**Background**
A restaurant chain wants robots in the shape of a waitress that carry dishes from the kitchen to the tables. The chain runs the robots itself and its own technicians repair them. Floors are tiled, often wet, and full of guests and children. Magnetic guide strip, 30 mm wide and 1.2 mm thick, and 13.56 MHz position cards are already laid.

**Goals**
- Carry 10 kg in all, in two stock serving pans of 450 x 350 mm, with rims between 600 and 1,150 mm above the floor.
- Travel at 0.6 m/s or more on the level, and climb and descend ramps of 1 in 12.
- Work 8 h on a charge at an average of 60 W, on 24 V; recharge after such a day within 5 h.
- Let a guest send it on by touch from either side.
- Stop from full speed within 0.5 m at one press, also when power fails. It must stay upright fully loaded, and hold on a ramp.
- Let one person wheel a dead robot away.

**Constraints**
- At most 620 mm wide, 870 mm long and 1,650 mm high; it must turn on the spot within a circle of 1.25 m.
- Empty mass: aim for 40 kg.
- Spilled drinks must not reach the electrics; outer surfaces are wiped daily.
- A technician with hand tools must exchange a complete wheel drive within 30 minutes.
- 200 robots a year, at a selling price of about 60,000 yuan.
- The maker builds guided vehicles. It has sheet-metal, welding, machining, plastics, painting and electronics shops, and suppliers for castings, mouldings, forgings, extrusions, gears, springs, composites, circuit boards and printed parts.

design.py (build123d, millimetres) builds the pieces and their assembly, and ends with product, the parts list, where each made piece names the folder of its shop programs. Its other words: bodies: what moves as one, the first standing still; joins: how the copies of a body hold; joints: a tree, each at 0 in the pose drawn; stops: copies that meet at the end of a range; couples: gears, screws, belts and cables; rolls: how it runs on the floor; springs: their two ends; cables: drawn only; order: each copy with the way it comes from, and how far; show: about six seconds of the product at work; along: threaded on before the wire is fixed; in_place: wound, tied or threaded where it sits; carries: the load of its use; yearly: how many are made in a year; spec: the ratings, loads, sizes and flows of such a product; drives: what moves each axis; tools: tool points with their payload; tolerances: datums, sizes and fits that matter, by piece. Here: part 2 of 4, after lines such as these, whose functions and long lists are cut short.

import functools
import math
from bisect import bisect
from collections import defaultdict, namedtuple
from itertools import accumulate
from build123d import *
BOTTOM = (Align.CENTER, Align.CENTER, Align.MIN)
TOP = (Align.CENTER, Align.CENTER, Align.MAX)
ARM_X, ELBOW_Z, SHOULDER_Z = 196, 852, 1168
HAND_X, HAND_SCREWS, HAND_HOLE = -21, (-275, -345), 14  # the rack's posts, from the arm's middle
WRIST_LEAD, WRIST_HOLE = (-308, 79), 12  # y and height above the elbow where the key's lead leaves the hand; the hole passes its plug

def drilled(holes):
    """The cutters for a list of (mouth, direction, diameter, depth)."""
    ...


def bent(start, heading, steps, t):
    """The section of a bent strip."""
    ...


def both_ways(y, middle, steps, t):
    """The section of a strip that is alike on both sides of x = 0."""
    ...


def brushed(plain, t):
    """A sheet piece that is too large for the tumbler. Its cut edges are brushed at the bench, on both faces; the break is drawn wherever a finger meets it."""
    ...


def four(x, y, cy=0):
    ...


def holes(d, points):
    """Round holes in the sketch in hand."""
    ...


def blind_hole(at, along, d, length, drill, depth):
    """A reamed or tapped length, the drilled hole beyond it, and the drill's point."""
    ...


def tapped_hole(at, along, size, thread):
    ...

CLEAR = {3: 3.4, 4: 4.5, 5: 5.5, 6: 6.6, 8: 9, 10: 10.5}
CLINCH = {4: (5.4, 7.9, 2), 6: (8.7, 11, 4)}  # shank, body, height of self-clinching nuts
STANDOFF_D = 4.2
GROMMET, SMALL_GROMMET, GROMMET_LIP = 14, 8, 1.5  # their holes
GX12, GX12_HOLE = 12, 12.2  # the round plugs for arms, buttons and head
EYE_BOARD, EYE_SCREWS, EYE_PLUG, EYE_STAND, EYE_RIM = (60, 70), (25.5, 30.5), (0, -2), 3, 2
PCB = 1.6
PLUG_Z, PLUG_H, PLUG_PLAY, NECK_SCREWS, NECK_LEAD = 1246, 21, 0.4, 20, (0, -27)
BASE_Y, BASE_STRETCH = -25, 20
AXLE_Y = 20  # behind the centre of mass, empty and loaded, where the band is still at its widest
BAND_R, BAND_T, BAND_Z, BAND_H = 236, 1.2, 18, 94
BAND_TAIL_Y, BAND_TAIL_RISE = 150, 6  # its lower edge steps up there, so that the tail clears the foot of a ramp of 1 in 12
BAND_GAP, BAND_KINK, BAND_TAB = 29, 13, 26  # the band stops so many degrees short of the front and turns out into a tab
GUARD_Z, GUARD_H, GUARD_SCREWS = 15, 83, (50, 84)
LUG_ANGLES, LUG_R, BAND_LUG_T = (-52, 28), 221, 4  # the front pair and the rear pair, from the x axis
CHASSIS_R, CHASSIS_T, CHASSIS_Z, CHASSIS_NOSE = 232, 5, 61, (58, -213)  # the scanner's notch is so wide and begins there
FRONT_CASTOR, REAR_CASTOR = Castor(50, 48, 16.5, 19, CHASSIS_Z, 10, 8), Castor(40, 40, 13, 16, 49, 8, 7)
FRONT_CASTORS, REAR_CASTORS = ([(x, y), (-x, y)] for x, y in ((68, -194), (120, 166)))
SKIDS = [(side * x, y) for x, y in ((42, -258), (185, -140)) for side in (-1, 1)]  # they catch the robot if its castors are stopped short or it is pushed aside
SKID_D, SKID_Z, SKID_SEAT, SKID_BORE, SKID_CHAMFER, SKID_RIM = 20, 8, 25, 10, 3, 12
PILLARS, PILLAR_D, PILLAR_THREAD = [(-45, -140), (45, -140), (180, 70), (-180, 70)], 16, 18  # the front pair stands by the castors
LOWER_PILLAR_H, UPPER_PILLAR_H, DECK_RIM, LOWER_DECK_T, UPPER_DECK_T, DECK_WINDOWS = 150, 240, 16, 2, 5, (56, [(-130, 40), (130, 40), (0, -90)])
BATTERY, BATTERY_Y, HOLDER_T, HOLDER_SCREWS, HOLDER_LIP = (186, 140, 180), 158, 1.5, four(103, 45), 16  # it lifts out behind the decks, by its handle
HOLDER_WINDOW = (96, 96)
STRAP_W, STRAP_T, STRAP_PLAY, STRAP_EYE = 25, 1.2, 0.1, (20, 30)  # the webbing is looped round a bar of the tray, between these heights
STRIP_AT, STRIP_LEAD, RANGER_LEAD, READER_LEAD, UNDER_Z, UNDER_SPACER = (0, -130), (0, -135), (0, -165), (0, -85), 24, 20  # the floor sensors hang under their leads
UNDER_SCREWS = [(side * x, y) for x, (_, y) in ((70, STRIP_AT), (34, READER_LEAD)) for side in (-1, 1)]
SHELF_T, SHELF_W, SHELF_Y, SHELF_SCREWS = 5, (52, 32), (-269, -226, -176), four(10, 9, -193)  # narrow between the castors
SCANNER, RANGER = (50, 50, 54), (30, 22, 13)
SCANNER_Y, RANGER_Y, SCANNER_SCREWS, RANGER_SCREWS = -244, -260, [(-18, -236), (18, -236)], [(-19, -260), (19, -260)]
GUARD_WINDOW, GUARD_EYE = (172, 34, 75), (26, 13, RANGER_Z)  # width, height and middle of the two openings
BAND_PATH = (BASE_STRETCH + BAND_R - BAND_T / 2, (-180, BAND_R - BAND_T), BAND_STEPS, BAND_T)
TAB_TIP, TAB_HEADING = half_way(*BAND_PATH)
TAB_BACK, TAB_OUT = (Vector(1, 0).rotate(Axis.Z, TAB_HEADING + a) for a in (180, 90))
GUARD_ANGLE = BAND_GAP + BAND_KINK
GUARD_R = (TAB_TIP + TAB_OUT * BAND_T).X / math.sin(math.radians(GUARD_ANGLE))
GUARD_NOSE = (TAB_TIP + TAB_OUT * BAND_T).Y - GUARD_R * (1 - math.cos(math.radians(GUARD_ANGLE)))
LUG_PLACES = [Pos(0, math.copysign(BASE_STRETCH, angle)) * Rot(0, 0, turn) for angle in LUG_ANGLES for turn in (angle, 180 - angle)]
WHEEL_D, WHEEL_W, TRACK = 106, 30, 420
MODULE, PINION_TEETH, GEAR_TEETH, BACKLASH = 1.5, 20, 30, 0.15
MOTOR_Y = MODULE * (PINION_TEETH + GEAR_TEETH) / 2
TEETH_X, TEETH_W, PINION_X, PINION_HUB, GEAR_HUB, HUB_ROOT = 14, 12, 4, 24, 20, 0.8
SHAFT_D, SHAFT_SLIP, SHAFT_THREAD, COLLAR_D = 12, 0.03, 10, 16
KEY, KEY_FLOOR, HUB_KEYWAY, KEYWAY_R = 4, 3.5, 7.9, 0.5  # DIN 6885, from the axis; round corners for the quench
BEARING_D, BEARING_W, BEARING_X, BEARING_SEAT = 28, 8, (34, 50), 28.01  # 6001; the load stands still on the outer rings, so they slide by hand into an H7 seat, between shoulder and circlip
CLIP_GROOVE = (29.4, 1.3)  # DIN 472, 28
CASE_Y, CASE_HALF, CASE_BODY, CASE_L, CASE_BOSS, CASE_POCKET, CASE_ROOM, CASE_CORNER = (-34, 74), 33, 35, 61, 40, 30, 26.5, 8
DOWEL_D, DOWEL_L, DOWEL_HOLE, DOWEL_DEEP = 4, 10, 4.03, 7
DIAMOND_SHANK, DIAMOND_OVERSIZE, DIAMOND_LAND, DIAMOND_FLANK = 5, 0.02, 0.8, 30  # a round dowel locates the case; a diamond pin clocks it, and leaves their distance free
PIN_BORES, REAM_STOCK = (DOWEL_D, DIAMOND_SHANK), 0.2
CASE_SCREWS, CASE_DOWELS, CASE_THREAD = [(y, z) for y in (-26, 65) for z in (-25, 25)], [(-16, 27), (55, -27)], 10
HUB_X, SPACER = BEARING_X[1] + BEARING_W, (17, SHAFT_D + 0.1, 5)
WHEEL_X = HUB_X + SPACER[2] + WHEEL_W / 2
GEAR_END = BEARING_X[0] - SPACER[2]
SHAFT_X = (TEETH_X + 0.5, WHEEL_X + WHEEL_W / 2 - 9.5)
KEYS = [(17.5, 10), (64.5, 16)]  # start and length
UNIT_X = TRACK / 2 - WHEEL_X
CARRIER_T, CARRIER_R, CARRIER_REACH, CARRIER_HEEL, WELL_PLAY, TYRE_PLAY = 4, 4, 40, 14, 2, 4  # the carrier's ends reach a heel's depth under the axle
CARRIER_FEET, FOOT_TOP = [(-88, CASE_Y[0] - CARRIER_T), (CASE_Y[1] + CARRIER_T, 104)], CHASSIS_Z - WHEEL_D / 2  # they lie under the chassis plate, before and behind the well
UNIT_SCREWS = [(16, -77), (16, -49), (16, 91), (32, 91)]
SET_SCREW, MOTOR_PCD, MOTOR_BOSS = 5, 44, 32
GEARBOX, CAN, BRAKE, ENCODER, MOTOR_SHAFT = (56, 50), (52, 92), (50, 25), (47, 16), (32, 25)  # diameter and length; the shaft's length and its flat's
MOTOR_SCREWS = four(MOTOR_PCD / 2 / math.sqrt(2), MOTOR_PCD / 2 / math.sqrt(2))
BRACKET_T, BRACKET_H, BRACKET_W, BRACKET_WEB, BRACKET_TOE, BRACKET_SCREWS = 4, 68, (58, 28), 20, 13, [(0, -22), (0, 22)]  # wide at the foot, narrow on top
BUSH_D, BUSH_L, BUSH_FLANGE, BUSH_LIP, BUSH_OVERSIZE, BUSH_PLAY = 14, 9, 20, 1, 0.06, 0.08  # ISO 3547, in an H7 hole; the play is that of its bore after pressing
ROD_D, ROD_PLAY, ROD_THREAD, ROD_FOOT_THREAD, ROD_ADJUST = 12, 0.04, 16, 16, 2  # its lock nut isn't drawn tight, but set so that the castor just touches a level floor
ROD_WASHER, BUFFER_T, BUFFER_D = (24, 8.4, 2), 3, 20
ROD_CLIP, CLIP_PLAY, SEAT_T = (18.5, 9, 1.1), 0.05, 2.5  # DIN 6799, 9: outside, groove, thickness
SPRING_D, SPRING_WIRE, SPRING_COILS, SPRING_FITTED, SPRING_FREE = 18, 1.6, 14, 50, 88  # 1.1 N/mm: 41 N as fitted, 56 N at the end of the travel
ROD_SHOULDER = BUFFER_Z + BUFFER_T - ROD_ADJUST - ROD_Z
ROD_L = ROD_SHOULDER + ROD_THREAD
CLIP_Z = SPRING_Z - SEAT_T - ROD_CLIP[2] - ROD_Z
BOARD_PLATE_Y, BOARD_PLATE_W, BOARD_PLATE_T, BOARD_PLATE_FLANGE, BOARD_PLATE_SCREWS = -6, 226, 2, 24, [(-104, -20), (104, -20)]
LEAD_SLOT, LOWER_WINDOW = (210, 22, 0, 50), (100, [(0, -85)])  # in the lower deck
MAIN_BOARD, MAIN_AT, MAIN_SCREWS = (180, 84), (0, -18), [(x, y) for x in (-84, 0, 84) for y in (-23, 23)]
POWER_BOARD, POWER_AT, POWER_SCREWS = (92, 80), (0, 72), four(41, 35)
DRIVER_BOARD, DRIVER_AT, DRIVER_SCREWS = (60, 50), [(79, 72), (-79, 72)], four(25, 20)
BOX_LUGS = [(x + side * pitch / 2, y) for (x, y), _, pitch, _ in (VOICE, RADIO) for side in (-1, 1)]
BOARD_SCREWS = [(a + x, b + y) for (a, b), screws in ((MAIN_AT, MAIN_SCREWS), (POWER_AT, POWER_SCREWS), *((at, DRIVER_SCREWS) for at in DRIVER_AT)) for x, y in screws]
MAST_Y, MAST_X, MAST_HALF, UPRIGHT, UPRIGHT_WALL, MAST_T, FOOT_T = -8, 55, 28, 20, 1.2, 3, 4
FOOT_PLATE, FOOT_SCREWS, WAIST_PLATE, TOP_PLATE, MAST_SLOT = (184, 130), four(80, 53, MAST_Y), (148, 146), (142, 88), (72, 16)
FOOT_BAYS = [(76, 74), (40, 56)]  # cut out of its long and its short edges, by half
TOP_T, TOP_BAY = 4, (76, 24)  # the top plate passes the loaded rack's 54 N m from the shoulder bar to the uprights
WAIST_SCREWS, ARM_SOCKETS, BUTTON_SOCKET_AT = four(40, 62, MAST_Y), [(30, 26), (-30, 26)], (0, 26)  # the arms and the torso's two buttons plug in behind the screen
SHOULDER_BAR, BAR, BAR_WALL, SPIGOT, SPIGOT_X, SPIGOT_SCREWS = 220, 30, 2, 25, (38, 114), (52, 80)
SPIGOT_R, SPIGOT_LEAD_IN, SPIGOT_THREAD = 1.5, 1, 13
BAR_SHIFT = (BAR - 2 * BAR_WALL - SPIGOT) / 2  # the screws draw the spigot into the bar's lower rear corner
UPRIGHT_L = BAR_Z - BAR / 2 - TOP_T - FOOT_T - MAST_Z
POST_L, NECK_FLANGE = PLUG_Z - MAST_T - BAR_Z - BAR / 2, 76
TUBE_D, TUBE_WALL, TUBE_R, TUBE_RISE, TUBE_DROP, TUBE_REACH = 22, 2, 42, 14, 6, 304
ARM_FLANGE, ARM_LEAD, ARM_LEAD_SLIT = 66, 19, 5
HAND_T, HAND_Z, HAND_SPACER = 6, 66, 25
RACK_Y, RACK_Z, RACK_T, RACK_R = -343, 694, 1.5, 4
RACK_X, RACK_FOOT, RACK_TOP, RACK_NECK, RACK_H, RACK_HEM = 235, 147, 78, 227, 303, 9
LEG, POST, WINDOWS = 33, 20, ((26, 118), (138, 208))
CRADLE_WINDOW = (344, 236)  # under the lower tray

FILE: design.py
STAR_R, STAR_IN, STAR_Z, STAR_STEP, STAR_COUNT, BAR_STARS = 5.5, 19, 24, 34, 6, (30, 51, 72)
BOX_H, BOX_DEEP, BOX_CORNER = 76, 22, 4
BOX_GAP = 46  # the box's wall is open over the rib
BOX_Z = RACK_NECK + BOX_H / 2
BOX_SCREWS = [(y, z) for y in (-69, 69) for z in (-29, 0, 29)]
BOX_WINDOW = (10, 26, 6)  # width, height, middle
KEY_PLATE, KEY_T, KEY_BOSS, KEY_PITCH = 86, 13, 48, 60  # the 86 wall-box pattern
KEY_DROP = (KEY_PLATE - BOX_H) / 2
PHOTO_EYE, PHOTO_EYE_AT = (18, 18, 20), (-66, 14)
RIB_R, RIB_TAPER, RIB_Z = 17.5, 2, 16
RIB_SCREWS, POST_WINDOW = [(0, z) for z in (80, 120, 160, 200)], (16, 22, 58)  # on the inside of the middle post; width, height, middle
RAIL_T, RAIL_X, RAIL_HALF, RAIL_LEG, RAIL_SCREWS, PAD_AT, PAD_H = 3, (164, 192), 130, 34, [(y, 240) for y in (-48, 0, 48)], (178, 118), 4
PIN_AT, PIN_D, PIN_H = (178, 100), 8, 8  # the upper tray's smooth feet drop into the rails
RAIL_Z = ELBOW_Z + HAND_Z + HAND_T + HAND_SPACER - RACK_Z
RACK_LEAD = (WRIST_LEAD[0] - RACK_Y, ELBOW_Z + WRIST_LEAD[1] - RACK_Z)
TRAY_RIM, TRAY_CORNER, TRAY_TAPER, UPPER_BLEND, LOWER_BLEND = 12, 36, 10, 14, 8
TRAY_FIELD, FIELD_CORNER, FIELD_RISE, FIELD_SLOPE = (344, 250), 20, 1.2, 20  # the raised middle of each pan's floor
TRAY, TRAY_T, UPPER_DEEP, LOWER_DEEP, TRAY_SCREWS = (450, 350), 0.6, 48, 20, [(x, y) for x in (-188, 188) for y in (-100, 0, 100)]
SIGN, SIGN_AT, BOWL, BOWL_AT = (310, 106, 135), (-27, -82), (146, 44), (112, 52)


def guard_screw_places(lift):
    """On the band's two tabs, lift outside their middle, with z pointing out."""
    at = TAB_TIP + TAB_BACK * (BAND_TAB / 2 - 2) + TAB_OUT * lift
    return [Plane((side * at.X, at.Y, z), z_dir=(side * TAB_OUT.X, TAB_OUT.Y, 0)) for side in (-1, 1) for z in GUARD_SCREWS]


def plain_base_band():
    with BuildPart() as band:
        with BuildSketch(Plane.XY.offset(BAND_Z)):
            add(both_ways(*BAND_PATH))
        extrude(amount=BAND_H)
        with Locations(*guard_screw_places(0)):
            Cylinder(CLINCH[4][0] / 2, 4, mode=Mode.SUBTRACT)
        with BuildSketch(Plane.XY.offset(GUARD_Z + GUARD_H)):  # the tabs end under the hem
            Polygon((0, -BASE_STRETCH), *(Vector(0, -BASE_STRETCH) + Vector(0, -2 * BAND_R).rotate(Axis.Z, side * (BAND_GAP - 0.5)) for side in (-1, 1)), align=None)
        extrude(amount=BAND_H, mode=Mode.SUBTRACT)
        with BuildSketch(Plane.YZ):
            tail, edge = BASE_STRETCH + BAND_R + 1, BAND_Z + BAND_TAIL_RISE
            Polygon((BAND_TAIL_Y, BAND_Z), (tail, BAND_Z), (tail, edge), (BAND_TAIL_Y + BAND_TAIL_RISE, edge), align=None)
        extrude(amount=BAND_R + 1, both=True, mode=Mode.SUBTRACT)
    return band.part


def make_base_band():
    return brushed(plain_base_band(), BAND_T)


def make_band_lug():
    with BuildPart() as lug:
        with BuildSketch():
            Circle(BAND_R - BAND_T)
            with Locations((LUG_R + 10, 0)):
                RectangleRounded(40, 36, 4, mode=Mode.INTERSECT)
            add(holes(CLEAR[5], [(LUG_R, 0)]), mode=Mode.SUBTRACT)
        extrude(amount=BAND_LUG_T)
    return lug.part


def plain_sensor_guard():
    with BuildPart() as guard:
        with BuildSketch(Plane.XY.offset(GUARD_Z)):
            add(both_ways(GUARD_NOSE, (2 * GUARD_ANGLE, GUARD_R - BAND_T / 2), [BAND_TAB - 2], BAND_T))
        extrude(amount=GUARD_H)
        for (width, height, z), corner in ((GUARD_WINDOW, 8), (GUARD_EYE, 1)):
            spread = math.tan(math.asin(width / 2 / GUARD_R))
            for reach in (0.75 * GUARD_R, GUARD_R + 2):  # the openings' sides stand square to the sheet
                with BuildSketch(Plane.XZ.offset(reach - GUARD_R - GUARD_NOSE)):
                    with Locations((0, z)):
                        RectangleRounded(2 * reach * spread, height, corner)
            loft(mode=Mode.SUBTRACT)
        with Locations(*guard_screw_places(BAND_T)):
            Cylinder(CLEAR[4] / 2, 4, mode=Mode.SUBTRACT)
    return guard.part


def make_sensor_guard():
    return brushed(plain_sensor_guard(), BAND_T)


def wheel_wells():
    """Room for both wheel units, about the middle of the axle. Beside each tyre a tongue is left for a rear pillar."""
    play, motor, tyre, hub = WELL_PLAY, GEARBOX[1] + CAN[1] + BRAKE[1] + ENCODER[1], WHEEL_D / 2 + TYRE_PLAY, WELL_PLAY - CASE_Y[0]
    with BuildSketch() as wells:
        with PolarLocations(UNIT_X, 2):
            with Locations((0, MOTOR_Y)):
                Rectangle(CARRIER_T + motor + play, GEARBOX[0] + 2 * play, align=(Align.MAX, Align.CENTER))
            with Locations((CASE_BODY + play, sum(CASE_Y) / 2)):  # the case, the carrier and the heads of their screws
                Rectangle(CASE_BODY + CARRIER_T + 5 + 2 * play, CASE_Y[1] - CASE_Y[0] + 2 * play, align=(Align.MAX, Align.CENTER))
            with Locations((WHEEL_X - WHEEL_W / 2 - TYRE_PLAY, 0)):
                Rectangle(2 * WHEEL_W, 2 * tyre, align=(Align.MIN, Align.CENTER))
        with Locations(*((side * (UNIT_X + CASE_BODY + play + WHEEL_W / 2), hub) for side in (-1, 1))):
            Rectangle(WHEEL_W, hub + tyre, align=(Align.CENTER, Align.MAX))
        fillet(wells.vertices(), 2.5)
    return wells.sketch


def make_chassis_plate():
    """Each wheel unit goes in from below, whole, and its carrier bridges its well."""
    with BuildPart() as plate:
        with BuildSketch():
            SlotCenterToCenter(2 * BASE_STRETCH, 2 * CHASSIS_R, rotation=90)
            with Locations((0, SKIDS[1][1] - SKID_RIM)):
                RectangleRounded(2 * (SKIDS[1][0] + SKID_RIM), 60, SKID_RIM, align=(Align.CENTER, Align.MIN))
            with Locations((0, CHASSIS_NOSE[1])):
                RectangleRounded(CHASSIS_NOSE[0], 80, 4, align=(Align.CENTER, Align.MAX), mode=Mode.SUBTRACT)
            add(Pos(0, AXLE_Y) * wheel_wells(), mode=Mode.SUBTRACT)
            add(holes(CLEAR[10], FRONT_CASTORS) + holes(ROD_WASHER[0] + 2, REAR_CASTORS) + holes(CLEAR[8], PILLARS) + holes(GROMMET, [STRIP_LEAD, RANGER_LEAD, READER_LEAD]), mode=Mode.SUBTRACT)
            add(holes(5, [(side * (UNIT_X + x), AXLE_Y + side * y) for side in (-1, 1) for x, y in UNIT_SCREWS] + [(x, BATTERY_Y + y) for x, y in HOLDER_SCREWS]), mode=Mode.SUBTRACT)
            add(holes(5, [(a + x, b + y) for a, b in REAR_CASTORS for x, y in BRACKET_SCREWS]), mode=Mode.SUBTRACT)
            add(holes(5, [*UNDER_SCREWS, *SHELF_SCREWS, *SKIDS, *((place * Pos(LUG_R, 0)).position for place in LUG_PLACES)]), mode=Mode.SUBTRACT)
        extrude(amount=CHASSIS_T)
    return plate.part


def make_skid():
    with BuildPart() as skid:
        Cylinder(SKID_D / 2, CHASSIS_Z - SKID_Z, align=BOTTOM)
        chamfer(skid.edges().sort_by(Axis.Z)[0], SKID_CHAMFER)
        Cylinder(SKID_BORE / 2, CHASSIS_Z - SKID_Z - SKID_SEAT, align=BOTTOM, mode=Mode.SUBTRACT)
        Hole(CLEAR[5] / 2)
    return skid.part


def make_rod_bracket():
    """A C that stands on the chassis plate; the holes for its two bushes are reamed in line."""
    t, (wide, narrow), flange = BRACKET_T, BRACKET_W, BRACKET_TOE + BRACKET_WEB - BRACKET_T
    with BuildPart() as bracket:
        with BuildSketch(Plane.XZ):
            add(bent((-BRACKET_TOE, t / 2), 0, [flange, (90, t), BRACKET_H - 4 * t, (90, t), flange], t))
        extrude(amount=wide / 2, both=True)
        with BuildSketch(Plane.YZ):
            edge = [(wide / 2, 0), (wide / 2, 4 * t), (narrow / 2, BRACKET_H - 4 * t), (narrow / 2, BRACKET_H)]
            Polygon(*edge, *((-y, z) for y, z in edge[::-1]), align=None)
        extrude(amount=wide, both=True, mode=Mode.INTERSECT)
        fillet(bracket.edges().filter_by(Axis.Z).group_by(Axis.X)[0], 9)
        add(drilled([((0, 0, 0), (0, 0, 1), BUSH_D, BRACKET_H), *(((x, y, 0), (0, 0, 1), CLEAR[5], t) for x, y in BRACKET_SCREWS)]), mode=Mode.SUBTRACT)
    return bracket.part


def make_scanner_shelf():
    with BuildPart() as shelf:
        with BuildSketch():
            with Locations((0, SHELF_Y[0])):
                for width, end in zip(SHELF_W, SHELF_Y[1:]):
                    RectangleRounded(width, end - SHELF_Y[0], 4, align=(Align.CENTER, Align.MIN))
            add(holes(CLEAR[5], SHELF_SCREWS) + holes(CLEAR[4], SCANNER_SCREWS) + holes(3, RANGER_SCREWS), mode=Mode.SUBTRACT)
        extrude(amount=SHELF_T)
    return shelf.part


STRAP_X = BATTERY[0] / 2 + STRAP_T + 2 * STRAP_PLAY  # the inside of the tray's side lips


def make_battery_tray():
    """Screwed to the chassis before the skirt goes on; four lips locate the battery."""
    t, (ear_x, ear_y), (low, high) = HOLDER_T, HOLDER_SCREWS[-1], STRAP_EYE
    with BuildPart() as tray:
        with BuildSketch(Plane.YZ):
            add(both_ways(t / 2, BATTERY[1] - 2, [(90, t), HOLDER_LIP], t))
        extrude(amount=BATTERY[0] / 2 - 25, both=True)
        with BuildSketch(Plane.XZ):
            add(both_ways(t / 2, 2 * (STRAP_X - t), [(90, t), high - 2 * t], t))
        extrude(amount=STRAP_W / 2 + 8, both=True)
        with BuildSketch(Plane.YZ):
            with Locations((0, low)):
                RectangleRounded(STRAP_W + 3, 4, 1, align=(Align.CENTER, Align.MAX))
        extrude(amount=BATTERY[0], both=True, mode=Mode.SUBTRACT)
        with BuildSketch():
            with Locations((0, -ear_y), (0, ear_y)):
                RectangleRounded(2 * ear_x + 14, 18, 3)
            add(holes(CLEAR[5], HOLDER_SCREWS), mode=Mode.SUBTRACT)
        extrude(amount=t)
        with BuildSketch():
            RectangleRounded(*HOLDER_WINDOW, 12)
        extrude(amount=t, mode=Mode.SUBTRACT)
    return tray.part


def pillar(height):
    with BuildPart() as post:
        Cylinder(PILLAR_D / 2, height, align=BOTTOM)
        chamfer(post.edges().filter_by(GeomType.CIRCLE), 0.5)
        add([tapped_hole((0, 0, z), (0, 0, way), 8, PILLAR_THREAD) for z, way in ((0, 1), (height, -1))], mode=Mode.SUBTRACT)
    return post.part


def make_pillar():
    return pillar(LOWER_PILLAR_H)


def make_upper_pillar():
    return pillar(UPPER_PILLAR_H)


def deck_outline():
    with BuildSketch() as deck:
        Polygon(*PILLARS, align=None)
        offset(amount=DECK_RIM)
        add(holes(CLEAR[8], PILLARS) + holes(CLEAR[4], BOARD_PLATE_SCREWS), mode=Mode.SUBTRACT)
    return deck.sketch


def make_lower_deck():
    with BuildPart() as deck:
        with BuildSketch():
            add(deck_outline())
            with Locations(LEAD_SLOT[2:]):
                SlotOverall(*LEAD_SLOT[:2], mode=Mode.SUBTRACT)
            add(holes(*LOWER_WINDOW), mode=Mode.SUBTRACT)
        extrude(amount=LOWER_DECK_T)
    return deck.part


def make_upper_deck():
    with BuildPart() as deck:
        with BuildSketch():
            add(deck_outline())
            with Locations((0, MAST_Y - BASE_Y)):
                SlotOverall(MAST_SLOT[0] + 14, MAST_SLOT[1] + 14, mode=Mode.SUBTRACT)
            add(holes(*DECK_WINDOWS) + holes(CLINCH[6][0], [(x, y - BASE_Y) for x, y in FOOT_SCREWS]), mode=Mode.SUBTRACT)
        extrude(amount=UPPER_DECK_T)
    return deck.part


def make_board_plate():
    """A channel; the boards lie over z = 0."""
    t = BOARD_PLATE_T
    with BuildPart() as plate:
        with BuildSketch(Plane.YZ):
            add(both_ways(-t / 2, UPPER_PILLAR_H - 4 * t, [(-90, t), BOARD_PLATE_FLANGE - 2 * t], t))
        extrude(amount=BOARD_PLATE_W / 2, both=True)
        with BuildSketch():
            add(holes(STANDOFF_D, BOARD_SCREWS) + holes(CLINCH[4][0], BOX_LUGS))
        extrude(amount=-t, mode=Mode.SUBTRACT)
        add(drilled([((x, -UPPER_PILLAR_H / 2, y - BOARD_PLATE_Y), (0, 1, 0), CLINCH[4][0], UPPER_PILLAR_H) for x, y in BOARD_PLATE_SCREWS]), mode=Mode.SUBTRACT)
    return plate.part


def board(size, screws):
    with BuildPart() as pcb:
        with BuildSketch():
            Rectangle(*size)
            add(holes(3.2, screws), mode=Mode.SUBTRACT)
        extrude(amount=PCB)
    return pcb.part


def make_main_board():
    return board(MAIN_BOARD, MAIN_SCREWS)


def make_power_board():
    return board(POWER_BOARD, POWER_SCREWS)


def make_driver_board():
    return board(DRIVER_BOARD, DRIVER_SCREWS)


def make_eye_board():
    return board(EYE_BOARD, four(*EYE_SCREWS))


def make_carrier():
    """The lid of the gear case, with a foot bent outward at each end."""
    t, r = CARRIER_T, CARRIER_R
    root, (near, far) = FOOT_TOP - r - 1.5 * t, (CARRIER_FEET[0][0], CARRIER_FEET[1][1])
    with BuildPart() as carrier:
        with BuildSketch(Plane.YZ):
            with Locations((sum(CASE_Y) / 2, 0)):
                RectangleRounded(CASE_Y[1] - CASE_Y[0], 2 * CASE_HALF, CASE_CORNER)
            Polygon((near, root), (near, -CARRIER_HEEL), (CASE_Y[0], -CASE_HALF), (CASE_Y[1], -CASE_HALF), (far, -CARRIER_HEEL), (far, root), align=None)
            add(holes(t, [(CASE_Y[0] - t / 2, root), (CASE_Y[1] + t / 2, root)]), mode=Mode.SUBTRACT)  # bend reliefs
            add(holes(MOTOR_BOSS + 0.2, [(MOTOR_Y, 0)]) + holes(CLEAR[5], CASE_SCREWS + [(MOTOR_Y + y, z) for y, z in MOTOR_SCREWS]) + holes(DOWEL_HOLE, CASE_DOWELS), mode=Mode.SUBTRACT)
        extrude(amount=-t)
        for start, end in CARRIER_FEET:
            with BuildSketch(Plane.XZ.offset(-end)):
                add(bent((-t / 2, root), 90, [t / 2, (-90, r), CARRIER_REACH - r], t))
            extrude(amount=end - start)
        fillet(carrier.edges().filter_by(Axis.Z).group_by(Axis.X)[-1], 4)
        add(drilled([((x, y, FOOT_TOP), (0, 0, -1), CLEAR[5], t) for x, y in UNIT_SCREWS]), mode=Mode.SUBTRACT)
    return carrier.part


def make_gear_case():
    """Built along z, with the motor toward +y."""
    with BuildPart() as case:
        with BuildSketch():
            with Locations((0, sum(CASE_Y) / 2)):
                RectangleRounded(2 * CASE_HALF, CASE_Y[1] - CASE_Y[0], CASE_CORNER)
        extrude(amount=CASE_BODY)
        Cylinder(CASE_BOSS / 2, CASE_L, align=BOTTOM)
        with BuildSketch():
            with Locations((0, MOTOR_Y / 2)):
                SlotCenterToCenter(MOTOR_Y, 2 * CASE_ROOM, rotation=90)
        extrude(amount=CASE_POCKET, mode=Mode.SUBTRACT)
        Cylinder(BEARING_SEAT / 2, HUB_X, align=BOTTOM, mode=Mode.SUBTRACT)
        Cylinder(BEARING_D / 2 - 2, CASE_L, align=BOTTOM, mode=Mode.SUBTRACT)
        with Locations((0, 0, BEARING_X[0])):
            Cylinder(CLIP_GROOVE[0] / 2, CLIP_GROOVE[1], align=TOP, mode=Mode.SUBTRACT)
        with Locations((0, 0, CASE_POCKET)):
            Cone(BEARING_SEAT / 2 + 0.5, BEARING_SEAT / 2, 0.5, align=BOTTOM, mode=Mode.SUBTRACT)
        add([tapped_hole((-z, y, 0), (0, 0, 1), 5, CASE_THREAD) for y, z in CASE_SCREWS] + [blind_hole((-z, y, 0), (0, 0, 1), d, DOWEL_DEEP, d - REAM_STOCK, DOWEL_DEEP + 1) for (y, z), d in zip(CASE_DOWELS, PIN_BORES)], mode=Mode.SUBTRACT)
    return case.part


def teeth(count):
    """An involute gear's outline, 20 degrees, with a tooth on +x."""
    pitch = MODULE * count / 2
    base, root, tip = pitch * math.cos(math.radians(20)), pitch - 1.25 * MODULE, pitch + MODULE
    involute = lambda r: math.tan(a := math.acos(min(base / r, 1))) - a
    half = lambda r: math.degrees((math.pi * MODULE - BACKLASH) / 4 / pitch + involute(pitch) - involute(r))
    at = lambda r, a: Vector(r, 0).rotate(Axis.Z, a)
    radii, edges = [base + (tip - base) * (k / 4) ** 1.5 for k in range(5)], []
    for k in range(count):
        a, b = 360 * k / count, 360 * (k + 1) / count
        edges += [Edge.make_line(at(root, a - half(root)), at(base, a - half(base))), Edge.make_spline([at(r, a - half(r)) for r in radii]), Edge.make_three_point_arc(at(tip, a - half(tip)), at(tip, a), at(tip, a + half(tip))),
                  Edge.make_spline([at(r, a + half(r)) for r in radii[::-1]]), Edge.make_line(at(base, a + half(base)), at(root, a + half(root))), Edge.make_three_point_arc(at(root, a + half(root)), at(root, (a + b) / 2), at(root, b - half(root)))]
    return Face(Wire(edges))


def bored_hub(start, end):
    """The room of a reamed bore with a lead-in at each end."""
    r = SHAFT_D / 2
    return Solid.revolve(Face(Wire.make_polygon([(0, 0, start), (r + 0.4, 0, start), (r, 0, start + 0.4), (r, 0, end - 0.4), (r + 0.4, 0, end), (0, 0, end)])), 360, Axis.Z)


def hub_keyway(start, end):
    with BuildPart() as room:
        with BuildSketch(Plane.XY.offset(start)):
            RectangleRounded(HUB_KEYWAY, KEY, KEYWAY_R, align=(Align.MIN, Align.CENTER))
        extrude(amount=end - start)
    return room.part


def make_pinion():
    with BuildPart() as pinion:
        extrude(Pos(0, 0, TEETH_X) * teeth(PINION_TEETH), TEETH_W, dir=(0, 0, 1))
        with Locations((0, 0, PINION_X)):
            Cylinder(PINION_HUB / 2, TEETH_X - PINION_X, align=BOTTOM)
        fillet(pinion.edges().filter_by(lambda e: e.is_closed).sort_by(Axis.Z)[-1], HUB_ROOT)
        add([bored_hub(PINION_X, TEETH_X + TEETH_W), *drilled([((PINION_HUB / 2, 0, (PINION_X + TEETH_X) / 2), (-1, 0, 0), SET_SCREW, PINION_HUB / 2)])], mode=Mode.SUBTRACT)
    return pinion.part


def make_wheel_gear():
    with BuildPart() as gear:
        extrude(Pos(0, 0, TEETH_X) * teeth(GEAR_TEETH), TEETH_W, dir=(0, 0, 1))
        with Locations((0, 0, TEETH_X)):
            Cylinder(GEAR_HUB / 2, GEAR_END - TEETH_X, align=BOTTOM)
        fillet(gear.edges().filter_by(lambda e: e.is_closed).sort_by(Axis.Z)[0], HUB_ROOT)
        add([bored_hub(TEETH_X, GEAR_END), hub_keyway(TEETH_X, GEAR_END)], mode=Mode.SUBTRACT)
    return gear.part


def make_shaft_spacer():
    return sleeve(*SPACER)


def shaft_outline():
    """Radius and place of the wheel shaft's corners, from the gear's end."""
    slip, seat, (start, end), inner = (SHAFT_D - SHAFT_SLIP) / 2, SHAFT_D / 2, SHAFT_X, BEARING_X[0] + BEARING_W
    return [(slip - 0.5, start), (slip, start + 0.5), (slip, BEARING_X[0]), (seat, BEARING_X[0] + 0.5), (seat, inner), (COLLAR_D / 2, inner),
            (COLLAR_D / 2, BEARING_X[1]), (seat, BEARING_X[1]), (seat, HUB_X - 0.5), (slip, HUB_X), (slip, end - 0.5), (slip - 0.5, end)]


def turned(outline):
    return Solid.revolve(Face(Wire.make_polygon([(r, 0, z) for r, z in [(0, outline[0][1]), *outline, (0, outline[-1][1])]])), 360, Axis.Z)


def make_wheel_shaft():
    with BuildPart() as shaft:
        add(turned(shaft_outline()))
        with BuildSketch(Plane.YZ.offset(KEY_FLOOR)):
            for start, length in KEYS:
                with Locations((0, start + length / 2)):
                    SlotOverall(length, KEY, rotation=90)
        extrude(amount=KEY, mode=Mode.SUBTRACT)
        add([tapped_hole((0, 0, z), (0, 0, way), 4, SHAFT_THREAD) for z, way in zip(SHAFT_X, (1, -1))], mode=Mode.SUBTRACT)
    return shaft.part


def rod_outline():
    r, groove, (low, high) = (ROD_D - ROD_PLAY) / 2, ROD_CLIP[1] / 2, (CLIP_Z, CLIP_Z + ROD_CLIP[2] + CLIP_PLAY)
    return [(r - 0.4, 0), (r, 0.4), (r, low), (groove, low), (groove, high), (r, high), (r, ROD_SHOULDER - 0.4), (r - 0.4, ROD_SHOULDER),
            (3.1, ROD_SHOULDER), (3.1, ROD_SHOULDER + 2.5), (4, ROD_SHOULDER + 2.5), (4, ROD_L - 0.8), (3.2, ROD_L)]


def make_guide_rod():
    with BuildPart() as rod:
        add(turned(rod_outline()))
        add(tapped_hole((0, 0, 0), (0, 0, 1), REAR_CASTOR.stem, ROD_FOOT_THREAD), mode=Mode.SUBTRACT)
    return rod.part


def sleeve(outside, inside, height):
    with BuildPart() as ring:
        Cylinder(outside / 2, height, align=BOTTOM)
        Hole(inside / 2)
    return ring.part


def make_wheel_spring():
    return sleeve(SPRING_D, SPRING_D - 2 * SPRING_WIRE, SPRING_FITTED)


def box_tube(side, wall, length):
    with BuildPart() as tube:
        with BuildSketch():
            RectangleRounded(side, side, wall + 1)
            RectangleRounded(side - 2 * wall, side - 2 * wall, 1, mode=Mode.SUBTRACT)
        extrude(amount=length)
    return tube.part


def make_upright():
    return box_tube(UPRIGHT, UPRIGHT_WALL, UPRIGHT_L)


def make_neck_post():
    return box_tube(BAR, BAR_WALL, POST_L)


BAR_HOLES = [((BAR_SHIFT, BAR / 2, SHOULDER_BAR / 2 + side * x), (0, -1, 0), CLEAR[6], 6) for side in (-1, 1) for x in SPIGOT_SCREWS]


def make_shoulder_bar():
    with BuildPart() as bar:
        add(box_tube(BAR, BAR_WALL, SHOULDER_BAR))
        add(drilled(BAR_HOLES), mode=Mode.SUBTRACT)
    return bar.part


def mast_plate(size, slot=True):
    with BuildSketch() as plate:
        with Locations((0, MAST_Y)):
            RectangleRounded(*size, 6)
            if slot:
                SlotOverall(*MAST_SLOT, mode=Mode.SUBTRACT)
    return plate.sketch


def make_foot_plate():
    with BuildPart() as plate:
        with BuildSketch():
            add(mast_plate(FOOT_PLATE))
            for (x, y), width, height in zip(((0, FOOT_PLATE[1] / 2), (FOOT_PLATE[0] / 2, 0)), *zip(*FOOT_BAYS)):
                with Locations((x, MAST_Y + y), (-x, MAST_Y - y)):
                    RectangleRounded(width, height, 12, mode=Mode.SUBTRACT)
            add(holes(CLEAR[6], FOOT_SCREWS + four(MAST_X, MAST_HALF, MAST_Y)), mode=Mode.SUBTRACT)  # screws, and vents of the uprights
        extrude(amount=FOOT_T)
    return plate.part


def make_waist_plate():
    with BuildPart() as plate:
        with BuildSketch():
            add(mast_plate(WAIST_PLATE))
            with Locations(*four(MAST_X, MAST_HALF, MAST_Y)):
                RectangleRounded(UPRIGHT + 0.3, UPRIGHT + 0.3, 2, mode=Mode.SUBTRACT)
            with Locations(*four(WAIST_PLATE[0] / 2, WAIST_PLATE[1] / 2, MAST_Y), *((0, MAST_Y + side * 42) for side in (-1, 1))):
                RectangleRounded(46, 46, 6, mode=Mode.SUBTRACT)
            add(holes(4, WAIST_SCREWS), mode=Mode.SUBTRACT)
        extrude(amount=MAST_T)
    return plate.part


def make_top_plate():
    with BuildPart() as plate:
        with BuildSketch():
            add(mast_plate(TOP_PLATE, slot=False))
            add(holes(GROMMET, [NECK_LEAD]) + holes(GX12_HOLE, [*ARM_SOCKETS, BUTTON_SOCKET_AT]), mode=Mode.SUBTRACT)
            with Locations((0, MAST_Y - TOP_PLATE[1] / 2)):
                RectangleRounded(*TOP_BAY, 6, mode=Mode.SUBTRACT)
        extrude(amount=TOP_T)
    return plate.part


def make_neck_flange():
    with BuildPart() as flange:
        with BuildSketch():
            Circle(NECK_FLANGE / 2)
            add(holes(4, four(NECK_SCREWS, NECK_SCREWS)) + holes(GX12_HOLE, [NECK_LEAD]) + holes(6, [(0, 0)]), mode=Mode.SUBTRACT)
        extrude(amount=MAST_T)
    return flange.part


def make_arm_spigot():
    """Built along z from its inner end."""
    with BuildPart() as spigot:
        with BuildSketch():
            RectangleRounded(SPIGOT, SPIGOT, SPIGOT_R)
        extrude(amount=SPIGOT_X[1] - SPIGOT_X[0])
        chamfer(spigot.edges().group_by(Axis.Z)[0], SPIGOT_LEAD_IN)
        add([tapped_hole((0, SPIGOT / 2, x - SPIGOT_X[0]), (0, -1, 0), 6, SPIGOT_THREAD) for x in SPIGOT_SCREWS], mode=Mode.SUBTRACT)
    return spigot.part


def tube_corners():
    """The left arm tube's middle line about the elbow."""
    top = SHOULDER_Z - ELBOW_Z
    return [(SPIGOT_X[1] - ARM_X, 0, top), (0, 0, top), (0, 0, -TUBE_DROP), (0, -TUBE_REACH, TUBE_REACH * math.tan(math.radians(TUBE_RISE)) - TUBE_DROP)]


def make_left_arm_tube():
    with BuildPart() as tube:
        with BuildLine() as path:
            FilletPolyline(*tube_corners(), radius=TUBE_R)
        with BuildSketch(Plane(tube_corners()[0], z_dir=(1, 0, 0))):
            Circle(TUBE_D / 2)
            Circle(TUBE_D / 2 - TUBE_WALL, mode=Mode.SUBTRACT)
        sweep()
    return tube.part


def make_right_arm_tube():
    return mirror(make_left_arm_tube(), Plane.YZ)


def make_arm_flange():
    """The key's lead goes in sideways through the slit, with its plugs on."""
    with BuildPart() as flange:
        with BuildSketch():
            Circle(ARM_FLANGE / 2)
            add(holes(TUBE_D + 0.3, [(0, 0)]) + holes(SMALL_GROMMET, [(0, ARM_LEAD)]), mode=Mode.SUBTRACT)
            with Locations((0, ARM_LEAD)):
                Rectangle(ARM_LEAD_SLIT, ARM_FLANGE, align=(Align.CENTER, Align.MIN), mode=Mode.SUBTRACT)
        extrude(amount=MAST_T)
    return flange.part


def make_hand_plate():
    """Lies along the inner side of the arm tube and across its end; turned over for the right hand."""
    side, end = TUBE_D / 2, -TUBE_REACH - 1
    with BuildPart() as plate:
        with BuildSketch() as outline:
            Polygon((-side, end), (-side, HAND_SCREWS[0] + 11), (HAND_X - 9, HAND_SCREWS[0] + 11), (HAND_X - 9, HAND_SCREWS[1] - 11), (-side, HAND_SCREWS[1] - 11), (side, end - 18), (side, end), align=None)
            add(holes(6, [(HAND_X, y) for y in HAND_SCREWS]), mode=Mode.SUBTRACT)
        extrude(amount=HAND_T)
    return plate.part


def rack_edge(z):
    """Half the width of the A-frame at a height."""
    return RACK_FOOT - (RACK_FOOT - RACK_TOP) * (z - RACK_HEM) / (RACK_NECK - RACK_HEM)


def cradle_section(grow=0):
    r = RACK_R - grow
    return both_ways(RACK_T / 2, 2 * (RACK_X - RACK_T - RACK_R), [(90, r), RACK_H - RACK_T - RACK_R], RACK_T + 2 * grow)


def plain_cradle():
    leg_stars = [(side * (rack_edge(z) - STAR_IN), z) for side in (-1, 1) for z in range(STAR_Z, STAR_Z + STAR_COUNT * STAR_STEP, STAR_STEP)]
    bar_stars = [(side * y, (WINDOWS[0][1] + WINDOWS[1][0]) / 2) for side in (-1, 1) for y in BAR_STARS]
    star = [Vector(0, STAR_R * (0.5 if k % 2 else 1)).rotate(Axis.Z, 36 * k) for k in range(10)]
    with BuildPart() as cradle:
        with BuildSketch(Plane.XZ):
            add(cradle_section())
        extrude(amount=RACK_FOOT, both=True)
        with BuildSketch(Plane.YZ) as side:
            edge = [(RACK_FOOT, 0), (RACK_FOOT, RACK_HEM), (RACK_TOP, RACK_NECK), (RACK_TOP, RACK_H)]
            Polygon(*edge, *((-y, z) for y, z in edge[::-1]), align=None)
            fillet(side.vertices().group_by(Axis.Y)[-1], 4)
            with BuildSketch(mode=Mode.PRIVATE) as lights:
                for low, high in WINDOWS:
                    Polygon((POST, low), (rack_edge(low) - LEG, low), (rack_edge(high) - LEG, high), (POST, high), align=None)
                fillet(lights.vertices(), 8)
                mirror(about=Plane.YZ)
            add(lights.sketch, mode=Mode.SUBTRACT)
            with Locations(*leg_stars, *bar_stars):
                Polygon(*star, align=None, mode=Mode.SUBTRACT)
            with Locations((0, POST_WINDOW[2])):
                RectangleRounded(*POST_WINDOW[:2], 1, mode=Mode.SUBTRACT)
            add(holes(STANDOFF_D, [(y, BOX_Z + z) for y, z in BOX_SCREWS]) + holes(CLEAR[4], RAIL_SCREWS) + holes(WRIST_HOLE, [RACK_LEAD]) + holes(CLEAR[3], photo_eye_screws() + RIB_SCREWS), mode=Mode.SUBTRACT)
        extrude(amount=RACK_X + 1, both=True, mode=Mode.INTERSECT)
        with BuildSketch():
            RectangleRounded(*CRADLE_WINDOW, 25)
            with Locations(*TRAY_SCREWS):
                Circle(CLEAR[4] / 2)
        extrude(amount=RACK_T, mode=Mode.SUBTRACT)
    return cradle.part


def make_cradle():
    return brushed(plain_cradle(), RACK_T)


def photo_eye_screws():
    return [(PHOTO_EYE_AT[0] + 3, BOX_Z + PHOTO_EYE_AT[1] + z) for z in (-5, 5)]


RIB_PATH = (RIB_Z + RACK_T / 2, (180 + 2 * RIB_TAPER, RIB_R), [(RACK_NECK - 0.3 - RIB_Z - RACK_T - RIB_R * (1 + math.sin(math.radians(RIB_TAPER)))) / math.cos(math.radians(RIB_TAPER))], RACK_T)


def make_rib_band():
    with BuildPart() as band:
        with BuildSketch():
            add(both_ways(*RIB_PATH))
        extrude(amount=BOX_DEEP - RACK_T)
    return band.part

def make_rib_face():
    with BuildPart() as face:
        with BuildSketch():
            add(both_ways(*RIB_PATH))
            make_hull()
        extrude(amount=RACK_T)
    return face.part


def button_box(side):
    """A wall with round corners, welded to the cradle at z = 0; its front is at -x for the left side (1) and at +x for the right (-1)."""
    t, corner = RACK_T, (-90, BOX_CORNER - RACK_T)
    with BuildPart() as box:
        with BuildSketch():
            add(both_ways((BOX_H - t) / 2, 2 * (RACK_TOP - BOX_CORNER), [corner, BOX_H - 2 * BOX_CORNER, corner, RACK_TOP - BOX_CORNER - BOX_GAP / 2], t))
        extrude(amount=BOX_DEEP - t)
        with Locations((-side * RACK_TOP, BOX_WINDOW[2], 4 + BOX_WINDOW[0] / 2)):
            Box(6, BOX_WINDOW[1], BOX_WINDOW[0], mode=Mode.SUBTRACT)
    return box.part


def make_box_cover():
    """Carries the exit key, and shuts its box with six screws."""
    with BuildPart() as cover:
        with BuildSketch():
            RectangleRounded(2 * RACK_TOP, BOX_H, BOX_CORNER)
            with Locations((0, -KEY_DROP)):
                RectangleRounded(KEY_BOSS + 1, KEY_BOSS + 1, 2, mode=Mode.SUBTRACT)
            add(holes(CLEAR[3], [*BOX_SCREWS, (-KEY_PITCH / 2, -KEY_DROP), (KEY_PITCH / 2, -KEY_DROP)]), mode=Mode.SUBTRACT)
        extrude(amount=RACK_T)
    return cover.part


def make_left_button_box():
    return button_box(1)


def make_right_button_box():
    return button_box(-1)


def make_left_tray_rail():
    """Joins the cradle's side to the hand, and carries the upper tray."""
    t, wall = RAIL_T, RACK_X - RACK_T
    with BuildPart() as rail:
        with BuildSketch(Plane.XZ):
            add(bent((RAIL_X[1], RAIL_Z + t / 2), 0, [wall - 2 * t - RAIL_X[1], (-90, t), RAIL_LEG - 2 * t], t))
        extrude(amount=60, both=True)
        with BuildSketch(Plane.XY.offset(RAIL_Z)):
            with Locations((sum(RAIL_X) / 2, 0)):
                RectangleRounded(RAIL_X[1] - RAIL_X[0], 2 * RAIL_HALF, 8)
            add(holes(CLEAR[6], [(ARM_X + HAND_X, y - RACK_Y) for y in HAND_SCREWS]) + holes(CLEAR[PIN_D], four(*PIN_AT)[2:]), mode=Mode.SUBTRACT)
        extrude(amount=t)
        add(drilled([((wall, y, z), (-1, 0, 0), d, t) for d, points in ((4, RAIL_SCREWS), (WRIST_HOLE, [RACK_LEAD])) for y, z in points]), mode=Mode.SUBTRACT)
    return rail.part


def make_right_tray_rail():
    return mirror(make_left_tray_rail(), Plane.YZ)


# ---- Standard parts, by their names.
HEADS = {"ISO4762": {3: (5.5, 3), 4: (7, 4), 5: (8.5, 5), 6: (10, 6), 8: (13, 8)}, "ISO7380": {3: (5.7, 1.65), 4: (7.6, 2.2), 5: (9.5, 2.75), 6: (10.5, 3.3)},
         "ISO7045": {3: (5.6, 2.4)}, "TAPPING": {2.9: (5.5, 2.4), 3.5: (6.6, 2.9)}}
WASHERS = {4: (9, 4.3, 0.8), 6: (12, 6.4, 1.6), 12: (24, 13, SEAT_T)}
LOCK_NUTS = {3: (5.5, 2.4, 4), 4: (7, 3.2, 5), 8: (13, 6.8, 9.2)}  # across flats, hexagon, overall
NUTS = {10: (16, 10, 8.4)}  # across flats, thread, height


def screw(family, d, length):
    across, height = HEADS[family][d]
    with BuildPart() as part:
        with BuildSketch(Plane.XZ):
            with BuildLine():
                tip = (0.3, 0.8 * d) if family == "TAPPING" else (0.39 * d, 0.12 * d)
                skirt = {"ISO4762": 0.9, "ISO7380": 0.15}.get(family, 0.5) * height
                crown = across / 2 - 0.1 * height if family == "ISO4762" else 0.4 * d
                Polyline((crown, height), (0, height), (0, -length), (tip[0], -length), (d / 2, tip[1] - length), (d / 2, 0), (across / 2, 0), (across / 2, skirt))
                RadiusArc((across / 2, skirt), (crown, height), -0.7 * across)
            make_face()
        revolve(axis=Axis.Z)
        with BuildSketch(Plane.XY.offset(height)):
            if family.startswith("ISO") and family != "ISO7045":
                RegularPolygon((0.4 if family == "ISO4762" else 0.32) * d, 6, major_radius=False)
            else:
                Rectangle(0.9 * d, 0.25 * d)
                Rectangle(0.25 * d, 0.9 * d)
        extrude(amount=-0.55 * height, mode=Mode.SUBTRACT)
    return part.part


def lock_nut(d):
    flats, hexagon, height = LOCK_NUTS[d]
    with BuildPart() as nut:
        with BuildSketch():
            RegularPolygon(flats / 2, 6, major_radius=False)
        extrude(amount=hexagon)
        Cylinder(0.46 * flats, height, align=BOTTOM)
        Hole(d / 2)
    return nut.part


def pin(d, low, high):
    return turned([(0.4 * d, low), (d / 2, low + 0.1 * d), (d / 2, high - 0.1 * d), (0.4 * d, high)])


def clinch_nut(d):
    shank, body, height = CLINCH[d]
    with BuildPart() as nut:
        Cylinder(body / 2, height, align=BOTTOM)
        Cylinder(shank / 2, 0.9, align=TOP)
        Hole(d / 2)
    return nut.part


def set_screw(d, length):
    with BuildPart() as part:
        add(pin(d, -length, 0))
        with BuildSketch():
            RegularPolygon(d / 4, 6, major_radius=False)
        extrude(amount=-0.55 * d, mode=Mode.SUBTRACT)
    return part.part


@functools.cache
def standard(name):
    family, size = name.split()
    d, length = [*map(float, size.lstrip("M").split("x")), 0][:2]
    if family in HEADS:
        return screw(family, d, length)
    return {"ISO4026": lambda: set_screw(d, length), "ROD": lambda: pin(d, -length, 0), "ISO2338": lambda: pin(d, 0, length), "ISO10511": lambda: lock_nut(d), "ISO4032": lambda: panel_nut(*NUTS[d]), "ISO7089": lambda: sleeve(*WASHERS[d]),
            "CLINCH": lambda: clinch_nut(d), "STANDOFF": lambda: sleeve(STANDOFF_D, d, length), "FOOT": lambda: turned([(0.42 * d, -length), (d / 2, 0)])}[family]()


# ---- Bought parts of the wheel units and castors
END_WASHER = (16, 4.3, 1.2)
HUB_END = SHAFT_X[1] + 0.5
CASTOR_THREAD, CASTOR_SEAT = 15, 3
LEVER_L, LEVER_W, LEVER_PIN, LEVER_LEAN, CABLE_STOP, BOWDEN_D, RELEASE_PULL = 56, 6, 4, 20, (18, 3), 5, 8  # the brake's hand release; its cable stop is so far from it, and so thick
LEVER = Pos(0, 0, LEVER_PIN - GEARBOX[1] - CAN[1] - BRAKE[1]) * Rot(0, 0, 180 + LEVER_LEAN)


def make_motor_gearbox():
    with BuildPart() as box:
        Cylinder(GEARBOX[0] / 2, GEARBOX[1], align=TOP)
        chamfer(box.edges().filter_by(GeomType.CIRCLE), 0.4)
        Cylinder(MOTOR_BOSS / 2, CARRIER_T, align=BOTTOM)
        Cylinder(SHAFT_D / 2 + 0.1, 20, mode=Mode.SUBTRACT)
        with Locations(*MOTOR_SCREWS):
            Cylinder(2.5, 10, align=TOP, mode=Mode.SUBTRACT)
    return box.part


def make_motor_can():
    with BuildPart() as can:
        with Locations((0, 0, -GEARBOX[1])):
            Cylinder(CAN[0] / 2, CAN[1], align=TOP)
        fillet(can.edges().group_by(Axis.Z)[0], 1.5)
    return can.part


def make_motor_brake():
    """The spring-applied brake on the motor's tail, and the encoder behind it."""
    with BuildPart() as tail:
        with Locations((0, 0, -GEARBOX[1] - CAN[1])):
            Cylinder(BRAKE[0] / 2, BRAKE[1], align=TOP)
            Cylinder(ENCODER[0] / 2, BRAKE[1] + ENCODER[1], align=TOP)
        with Locations(LEVER):
            Cylinder(LEVER_PIN / 2, GEARBOX[0], rotation=(90, 0, 0))
        with BuildSketch(Plane(LEVER).offset(CABLE_STOP[0])):
            with Locations((LEVER_L / 2, 0)):
                SlotCenterToCenter(LEVER_L, 2 * BOWDEN_D)
            add(holes(BOWDEN_D + 0.2, [(LEVER_L, 0)]), mode=Mode.SUBTRACT)
        extrude(amount=CABLE_STOP[1])
    return tail.part


def make_brake_lever():
    """A stirrup on the brake's two pins; drawn toward the motor, it lifts the armature."""
    inside, outside = BRAKE[0] / 2 + 1, GEARBOX[0] / 2
    with BuildPart() as lever:
        with BuildSketch():
            Circle(outside)
            Rectangle(LEVER_L + LEVER_W / 2, LEVER_W, align=(Align.MIN, Align.CENTER))
            Circle(inside, mode=Mode.SUBTRACT)
            split(bisect_by=Plane.YZ.offset(-LEVER_PIN))
        extrude(amount=LEVER_W / 2, both=True)
        Cylinder(LEVER_PIN / 2 + 0.1, GEARBOX[0] + 2, rotation=(90, 0, 0), mode=Mode.SUBTRACT)
    return lever.part


def make_motor_shaft():
    with BuildPart() as shaft:
        Cylinder(SHAFT_D / 2, MOTOR_SHAFT[0], align=BOTTOM)
        chamfer(shaft.edges().group_by(Axis.Z)[-1], 0.4)
        Cylinder(SHAFT_D / 2, 10, align=TOP)
        with Locations((SHAFT_D - 1, 0, MOTOR_SHAFT[0])):
            Box(SHAFT_D, SHAFT_D, MOTOR_SHAFT[1], align=TOP, mode=Mode.SUBTRACT)
    return shaft.part


def make_inner_ring():
    with BuildPart() as ring:
        Cylinder(8.55, BEARING_W, align=BOTTOM)
        add(bored_hub(0, BEARING_W), mode=Mode.SUBTRACT)
    return ring.part


def make_outer_ring():
    with BuildPart() as ring:
        add(sleeve(BEARING_D, 17.7, BEARING_W))
        with Locations((0, 0, 0), (0, 0, BEARING_W)):
            Cylinder(BEARING_D / 2 - 2.2, 0.6, mode=Mode.SUBTRACT)
    return ring.part


def make_circlip():
    r = CLIP_GROOVE[0] / 2
    with BuildPart() as clip:
        with BuildSketch():
            Circle(r)
            with Locations((0, -0.6)):
                Circle(r - 2.3, mode=Mode.SUBTRACT)
            with Locations((-4.9, 3.4 - r), (4.9, 3.4 - r)):
                Circle(2.3)
                Circle(1, mode=Mode.SUBTRACT)
            Circle(r, mode=Mode.INTERSECT)
            Rectangle(5.4, 2 * r, align=(Align.CENTER, Align.MAX), mode=Mode.SUBTRACT)
        extrude(amount=1.2)
    return clip.part


def make_rod_clip():
    outside, groove, t = ROD_CLIP
    with BuildPart() as clip:
        with BuildSketch():
            Circle(outside / 2)
            Circle(groove / 2, mode=Mode.SUBTRACT)
            Polygon((0, -3.8), (3.5, -3.8), (10, -5.2), (10, 5.2), (3.5, 3.8), (0, 3.8), align=None, mode=Mode.SUBTRACT)
        extrude(amount=t)
    return clip.part


def make_key(length):
    with BuildPart() as key:
        with BuildSketch(Plane.YZ.offset(KEY_FLOOR)):
            with Locations((0, length / 2)):
                SlotOverall(length, KEY, rotation=90)
        extrude(amount=KEY)
    return key.part


def make_diamond_pin():
    """Its shank is pressed flush into the case, and the carrier shuts it in. Its head is as thick as the dowel, and bears on two lands, at +y and -y."""
    shank, r, land = (DIAMOND_SHANK + DIAMOND_OVERSIZE) / 2, DOWEL_D / 2, DIAMOND_LAND / 2
    top = math.sqrt(r * r - land * land)
    with BuildPart() as dowel:
        add(turned([(shank - 0.4, -DOWEL_DEEP), (shank, 0.4 - DOWEL_DEEP), (shank, 0), (r, 0), (r, CARRIER_T - 0.4), (r - 0.4, CARRIER_T)]))
        with BuildSketch():
            Polygon((land, top), (land + top * math.tan(math.radians(DIAMOND_FLANK)), 0), (land, -top), (DOWEL_D, -top), (DOWEL_D, top), align=None)
            mirror(about=Plane.YZ)
        extrude(amount=CARRIER_T, mode=Mode.SUBTRACT)
    return dowel.part


def make_bush():
    with BuildPart() as bush:
        Cylinder(BUSH_FLANGE / 2, BUSH_LIP, align=BOTTOM)
        Cylinder((BUSH_D + BUSH_OVERSIZE) / 2, BUSH_L - BUSH_LIP, align=TOP)
        chamfer(bush.edges().sort_by(Axis.Z)[0], 0.4)
        Hole((ROD_D + BUSH_PLAY + BUSH_OVERSIZE) / 2)
    return bush.part


def make_wheel_hub():
    with BuildPart() as hub:
        with BuildSketch(Plane.XZ):
            near, far, rim = WHEEL_X - WHEEL_W / 2, WHEEL_X + WHEEL_W / 2, WHEEL_D / 2 - 9
            Polygon((0, near), (13, near), (14, near + 9), (rim - 4, near + 9), (rim - 3, near), (rim, near), (rim, far), (rim - 3, far), (rim - 4, near + 15), (14, near + 15), (13, HUB_END), (0, HUB_END), align=None)
        revolve(axis=Axis.Z)
        add([bored_hub(near, HUB_END), hub_keyway(near, HUB_END)], mode=Mode.SUBTRACT)
    return hub.part


def make_wheel_tyre():
    with BuildPart() as tyre:
        with Locations((0, 0, WHEEL_X)):
            Cylinder(WHEEL_D / 2, WHEEL_W)
            fillet(tyre.edges().filter_by(GeomType.CIRCLE), 4)
            Cylinder(WHEEL_D / 2 - 9, WHEEL_W, mode=Mode.SUBTRACT)
    return tyre.part


def castor_axle(castor):
    return Location((castor.trail, 0, castor.d / 2 - castor.height), (90, 0, 0))


def castor_stem(castor):
    with BuildPart() as stem:
        Cylinder(castor.stem / 2, CASTOR_THREAD, align=BOTTOM)
        chamfer(stem.edges().sort_by(Axis.Z)[-1], 1)
        with BuildSketch():
            RegularPolygon(0.8 * castor.stem, 6, major_radius=False)
        extrude(amount=-CASTOR_SEAT)
        Cylinder(castor.pin / 2, CASTOR_SEAT + 0.45 * castor.d, align=TOP)
    return stem.part


def castor_hood(castor):
    gap, axle = castor.width - 2 * castor.tread, castor_axle(castor)
    with BuildPart() as hood:
        with BuildSketch(Plane.XZ):
            with Locations((axle.position.X, axle.position.Z)):
                Circle(castor.d / 2 + 3)
                Rectangle(3 * castor.d, 3 * castor.d, rotation=35, align=(Align.CENTER, Align.MAX), mode=Mode.SUBTRACT)
        extrude(amount=castor.width / 2 - 0.5, both=True)
        fillet(hood.edges().filter_by(GeomType.CIRCLE), 1.5)
        with Locations((0, 0, -CASTOR_SEAT - 0.2)):
            Cylinder(gap / 2 + 1.5, castor.d / 2, align=TOP)
        with Locations(axle):
            Cylinder(0.3 * castor.d, gap)
            with Locations(*((0, 0, side * (castor.width + gap) / 4) for side in (-1, 1))):
                Cylinder(castor.d / 2 + 1, castor.tread, mode=Mode.SUBTRACT)
            Cylinder(3, castor.width - 8)
        Cylinder(castor.pin / 2 + 0.1, CASTOR_SEAT + 0.45 * castor.d + 0.2, align=TOP, mode=Mode.SUBTRACT)
    return hood.part


def castor_wheel(castor, side):
    with BuildPart() as wheel:
        with Locations(castor_axle(castor) * Rot(90 + 90 * side, 0, 0)):
            with Locations((0, 0, castor.width / 2)):
                Cylinder(castor.d / 2, castor.tread - 0.3, align=TOP)
                fillet(wheel.edges().filter_by(GeomType.CIRCLE), 2.5)
                Cylinder(0.36 * castor.d, 1.5, align=TOP, mode=Mode.SUBTRACT)
                Cylinder(0.12 * castor.d, 3, align=TOP)
            Cylinder(3.1, castor.width - 7.8, mode=Mode.SUBTRACT)
    return wheel.part


# ---- Bought electrics unless a size says otherwise.
STRIP_SENSOR, READER, SENSOR_SEAT = (160, 25), (84, 44), 5
BATTERY_SOCKET, XT60_PITCH, HANDLE, BUCKLE = (-50, -45), 7.2, (20, 110, 32, 10), (36, 32, 8)  # on its top; the handle's width, length, height and bar
SCREEN_BEZEL, SCREEN_BODY, SCREEN_GLASS = 6, (174, 124, 28), (166, 122)
POST_H, LOOM_PITCH, LOOM_CORES = 5, 8, 6
GX12_FRONT, GX12_BACK, GX12_RING, GX12_PLUG = 10.5, 10, 6.2, 35  # from the panel's back: the socket's two ends, and the plug's
RELEASE_D, RELEASE_L, RELEASE_STEM, RELEASE_CABLES, RELEASE_TABS = 20, 45, (14, 38), 3.5, 6.5  # the cables' seats and the switch's tabs lie so far off its axis


def block(size, corner, align=BOTTOM):
    with BuildPart() as box:
        Box(*size, align=align)
        fillet(box.edges().filter_by(Axis.Z), corner)
    return box.part


def grommet(hole, grip):
    r, lip = hole / 2, GROMMET_LIP
    with BuildPart() as ring:
        add(turned([(r, -lip), (r + lip, -lip / 3), (r + lip, 0), (r, 0), (r, grip), (r + lip, grip), (r + lip, grip + lip / 3), (r, grip + lip)]))
        Hole(r - lip)
    return ring.part


def slot_grommet(length, width, grip, cores=0):
    """Lines a slot; if it has a hole for each cable, it grips them too."""
    lip = GROMMET_LIP
    with BuildPart() as ring:
        for z, grow, height in ((-lip, lip, lip), (0, 0, grip), (grip, lip, lip)):
            with BuildSketch(Plane.XY.offset(z)):
                SlotOverall(length + 2 * grow, width + 2 * grow)
                if cores:
                    with GridLocations(LOOM_PITCH, 0, cores, 1):
                        Circle(2.1, mode=Mode.SUBTRACT)
                else:
                    SlotOverall(length - 2 * lip, width - 2 * lip, mode=Mode.SUBTRACT)
            extrude(amount=height)
    return ring.part


def make_battery():
    width, length, height, bar = HANDLE
    with BuildPart() as battery:
        Box(*BATTERY, align=BOTTOM)
        chamfer(battery.edges(), 3)
        with BuildSketch(Plane.YZ):
            with Locations((0, BATTERY[2])):
                RectangleRounded(length, 2 * height, bar + 2)
                RectangleRounded(length - 2 * bar, 2 * (height - bar), 2, mode=Mode.SUBTRACT)
        extrude(amount=width / 2, both=True)
        with Locations((*BATTERY_SOCKET, BATTERY[2])):  # shrouded and keyed, XT60
            Box(16, 8.5, POST_H, align=BOTTOM)
    return battery.part


def make_battery_strap():
    """Passes under the battery's handle; its buckle lies on top, just inside the hatch."""
    (low, high), t, top = STRAP_EYE, STRAP_T, HOLDER_T + BATTERY[2]
    eye = Vector(HOLDER_T + 2 * STRAP_PLAY, high - low + 2 * STRAP_PLAY)
    with BuildPart() as strap:
        with BuildSketch(Plane.XZ):
            add(both_ways(top + t / 2, 2 * (STRAP_X - STRAP_PLAY - t - 3), [(-90, 3), top - 3 - high], t))
            with Locations(*((side * (STRAP_X + HOLDER_T / 2), (low + high) / 2) for side in (-1, 1))):
                RectangleRounded(eye.X + 2 * t, eye.Y + 2 * t, t)
                Rectangle(eye.X, eye.Y, mode=Mode.SUBTRACT)
        extrude(amount=STRAP_W / 2, both=True)
        add(Pos(BATTERY[0] / 4, 0, top) * block(BUCKLE, 3))
    return strap.part


def make_lead_socket():
    with BuildPart() as socket:
        add(turned([(4, -GX12_BACK), (4, -6.5), (GX12 / 2, -6.5), (GX12 / 2, -2), (7.5, -2), (7.5, 0), (GX12 / 2, 0), (GX12 / 2, GX12_FRONT)]))
        with Locations((0, 0, 1)):
            Cylinder(4.8, GX12_FRONT, align=BOTTOM, mode=Mode.SUBTRACT)
            with Locations((0, 4.8)):  # keyway
                Box(2.2, 1.2, GX12_FRONT, align=BOTTOM, mode=Mode.SUBTRACT)
    return socket.part


def make_lead_plug():
    ring = (GX12_RING, 14)
    with BuildPart() as plug:
        add(turned([(7.5, ring[0]), (7.5, ring[1]), (6.5, ring[1]), (6.5, GX12_PLUG - 11), (4.5, GX12_PLUG - 8), (4.5, GX12_PLUG)]))
        Cylinder(GX12 / 2, GX12_FRONT, align=BOTTOM, mode=Mode.SUBTRACT)
        with Locations((0, 0, 1.2)):
            Cylinder(4.65, GX12_FRONT, align=BOTTOM)
            with Locations((0, 4.45)):  # key
                Box(1.8, 0.9, GX12_FRONT, align=BOTTOM)
    return plug.part


def floor_sensor(size, pitch):
    with BuildPart() as sensor:
        add(block((*size, CHASSIS_Z - UNDER_SPACER - UNDER_Z), 3, TOP))
        with Locations((-pitch / 2, 0), (pitch / 2, 0)):
            Hole(CLEAR[5] / 2)
            with Locations((0, 0, -SENSOR_SEAT)):
                Cylinder(5, 30, align=TOP, mode=Mode.SUBTRACT)
    return sensor.part


def make_scanner():
    width, depth, height = SCANNER
    with BuildPart() as scanner:
        add(block((width, depth, 22), 6))
        with Locations((0, depth / 2 - 6, 0)):
            Box(width - 14, 12, height, align=BOTTOM)
        with Locations((0, 0, 22)):  # the beam leaves through this dark drum
            Cone(depth / 2 - 1, depth / 2 - 3, height - 22, align=BOTTOM)
        add(drilled([((x, y - SCANNER_Y, 0), (0, 0, 1), 4, 9) for x, y in SCANNER_SCREWS]), mode=Mode.SUBTRACT)
    return scanner.part
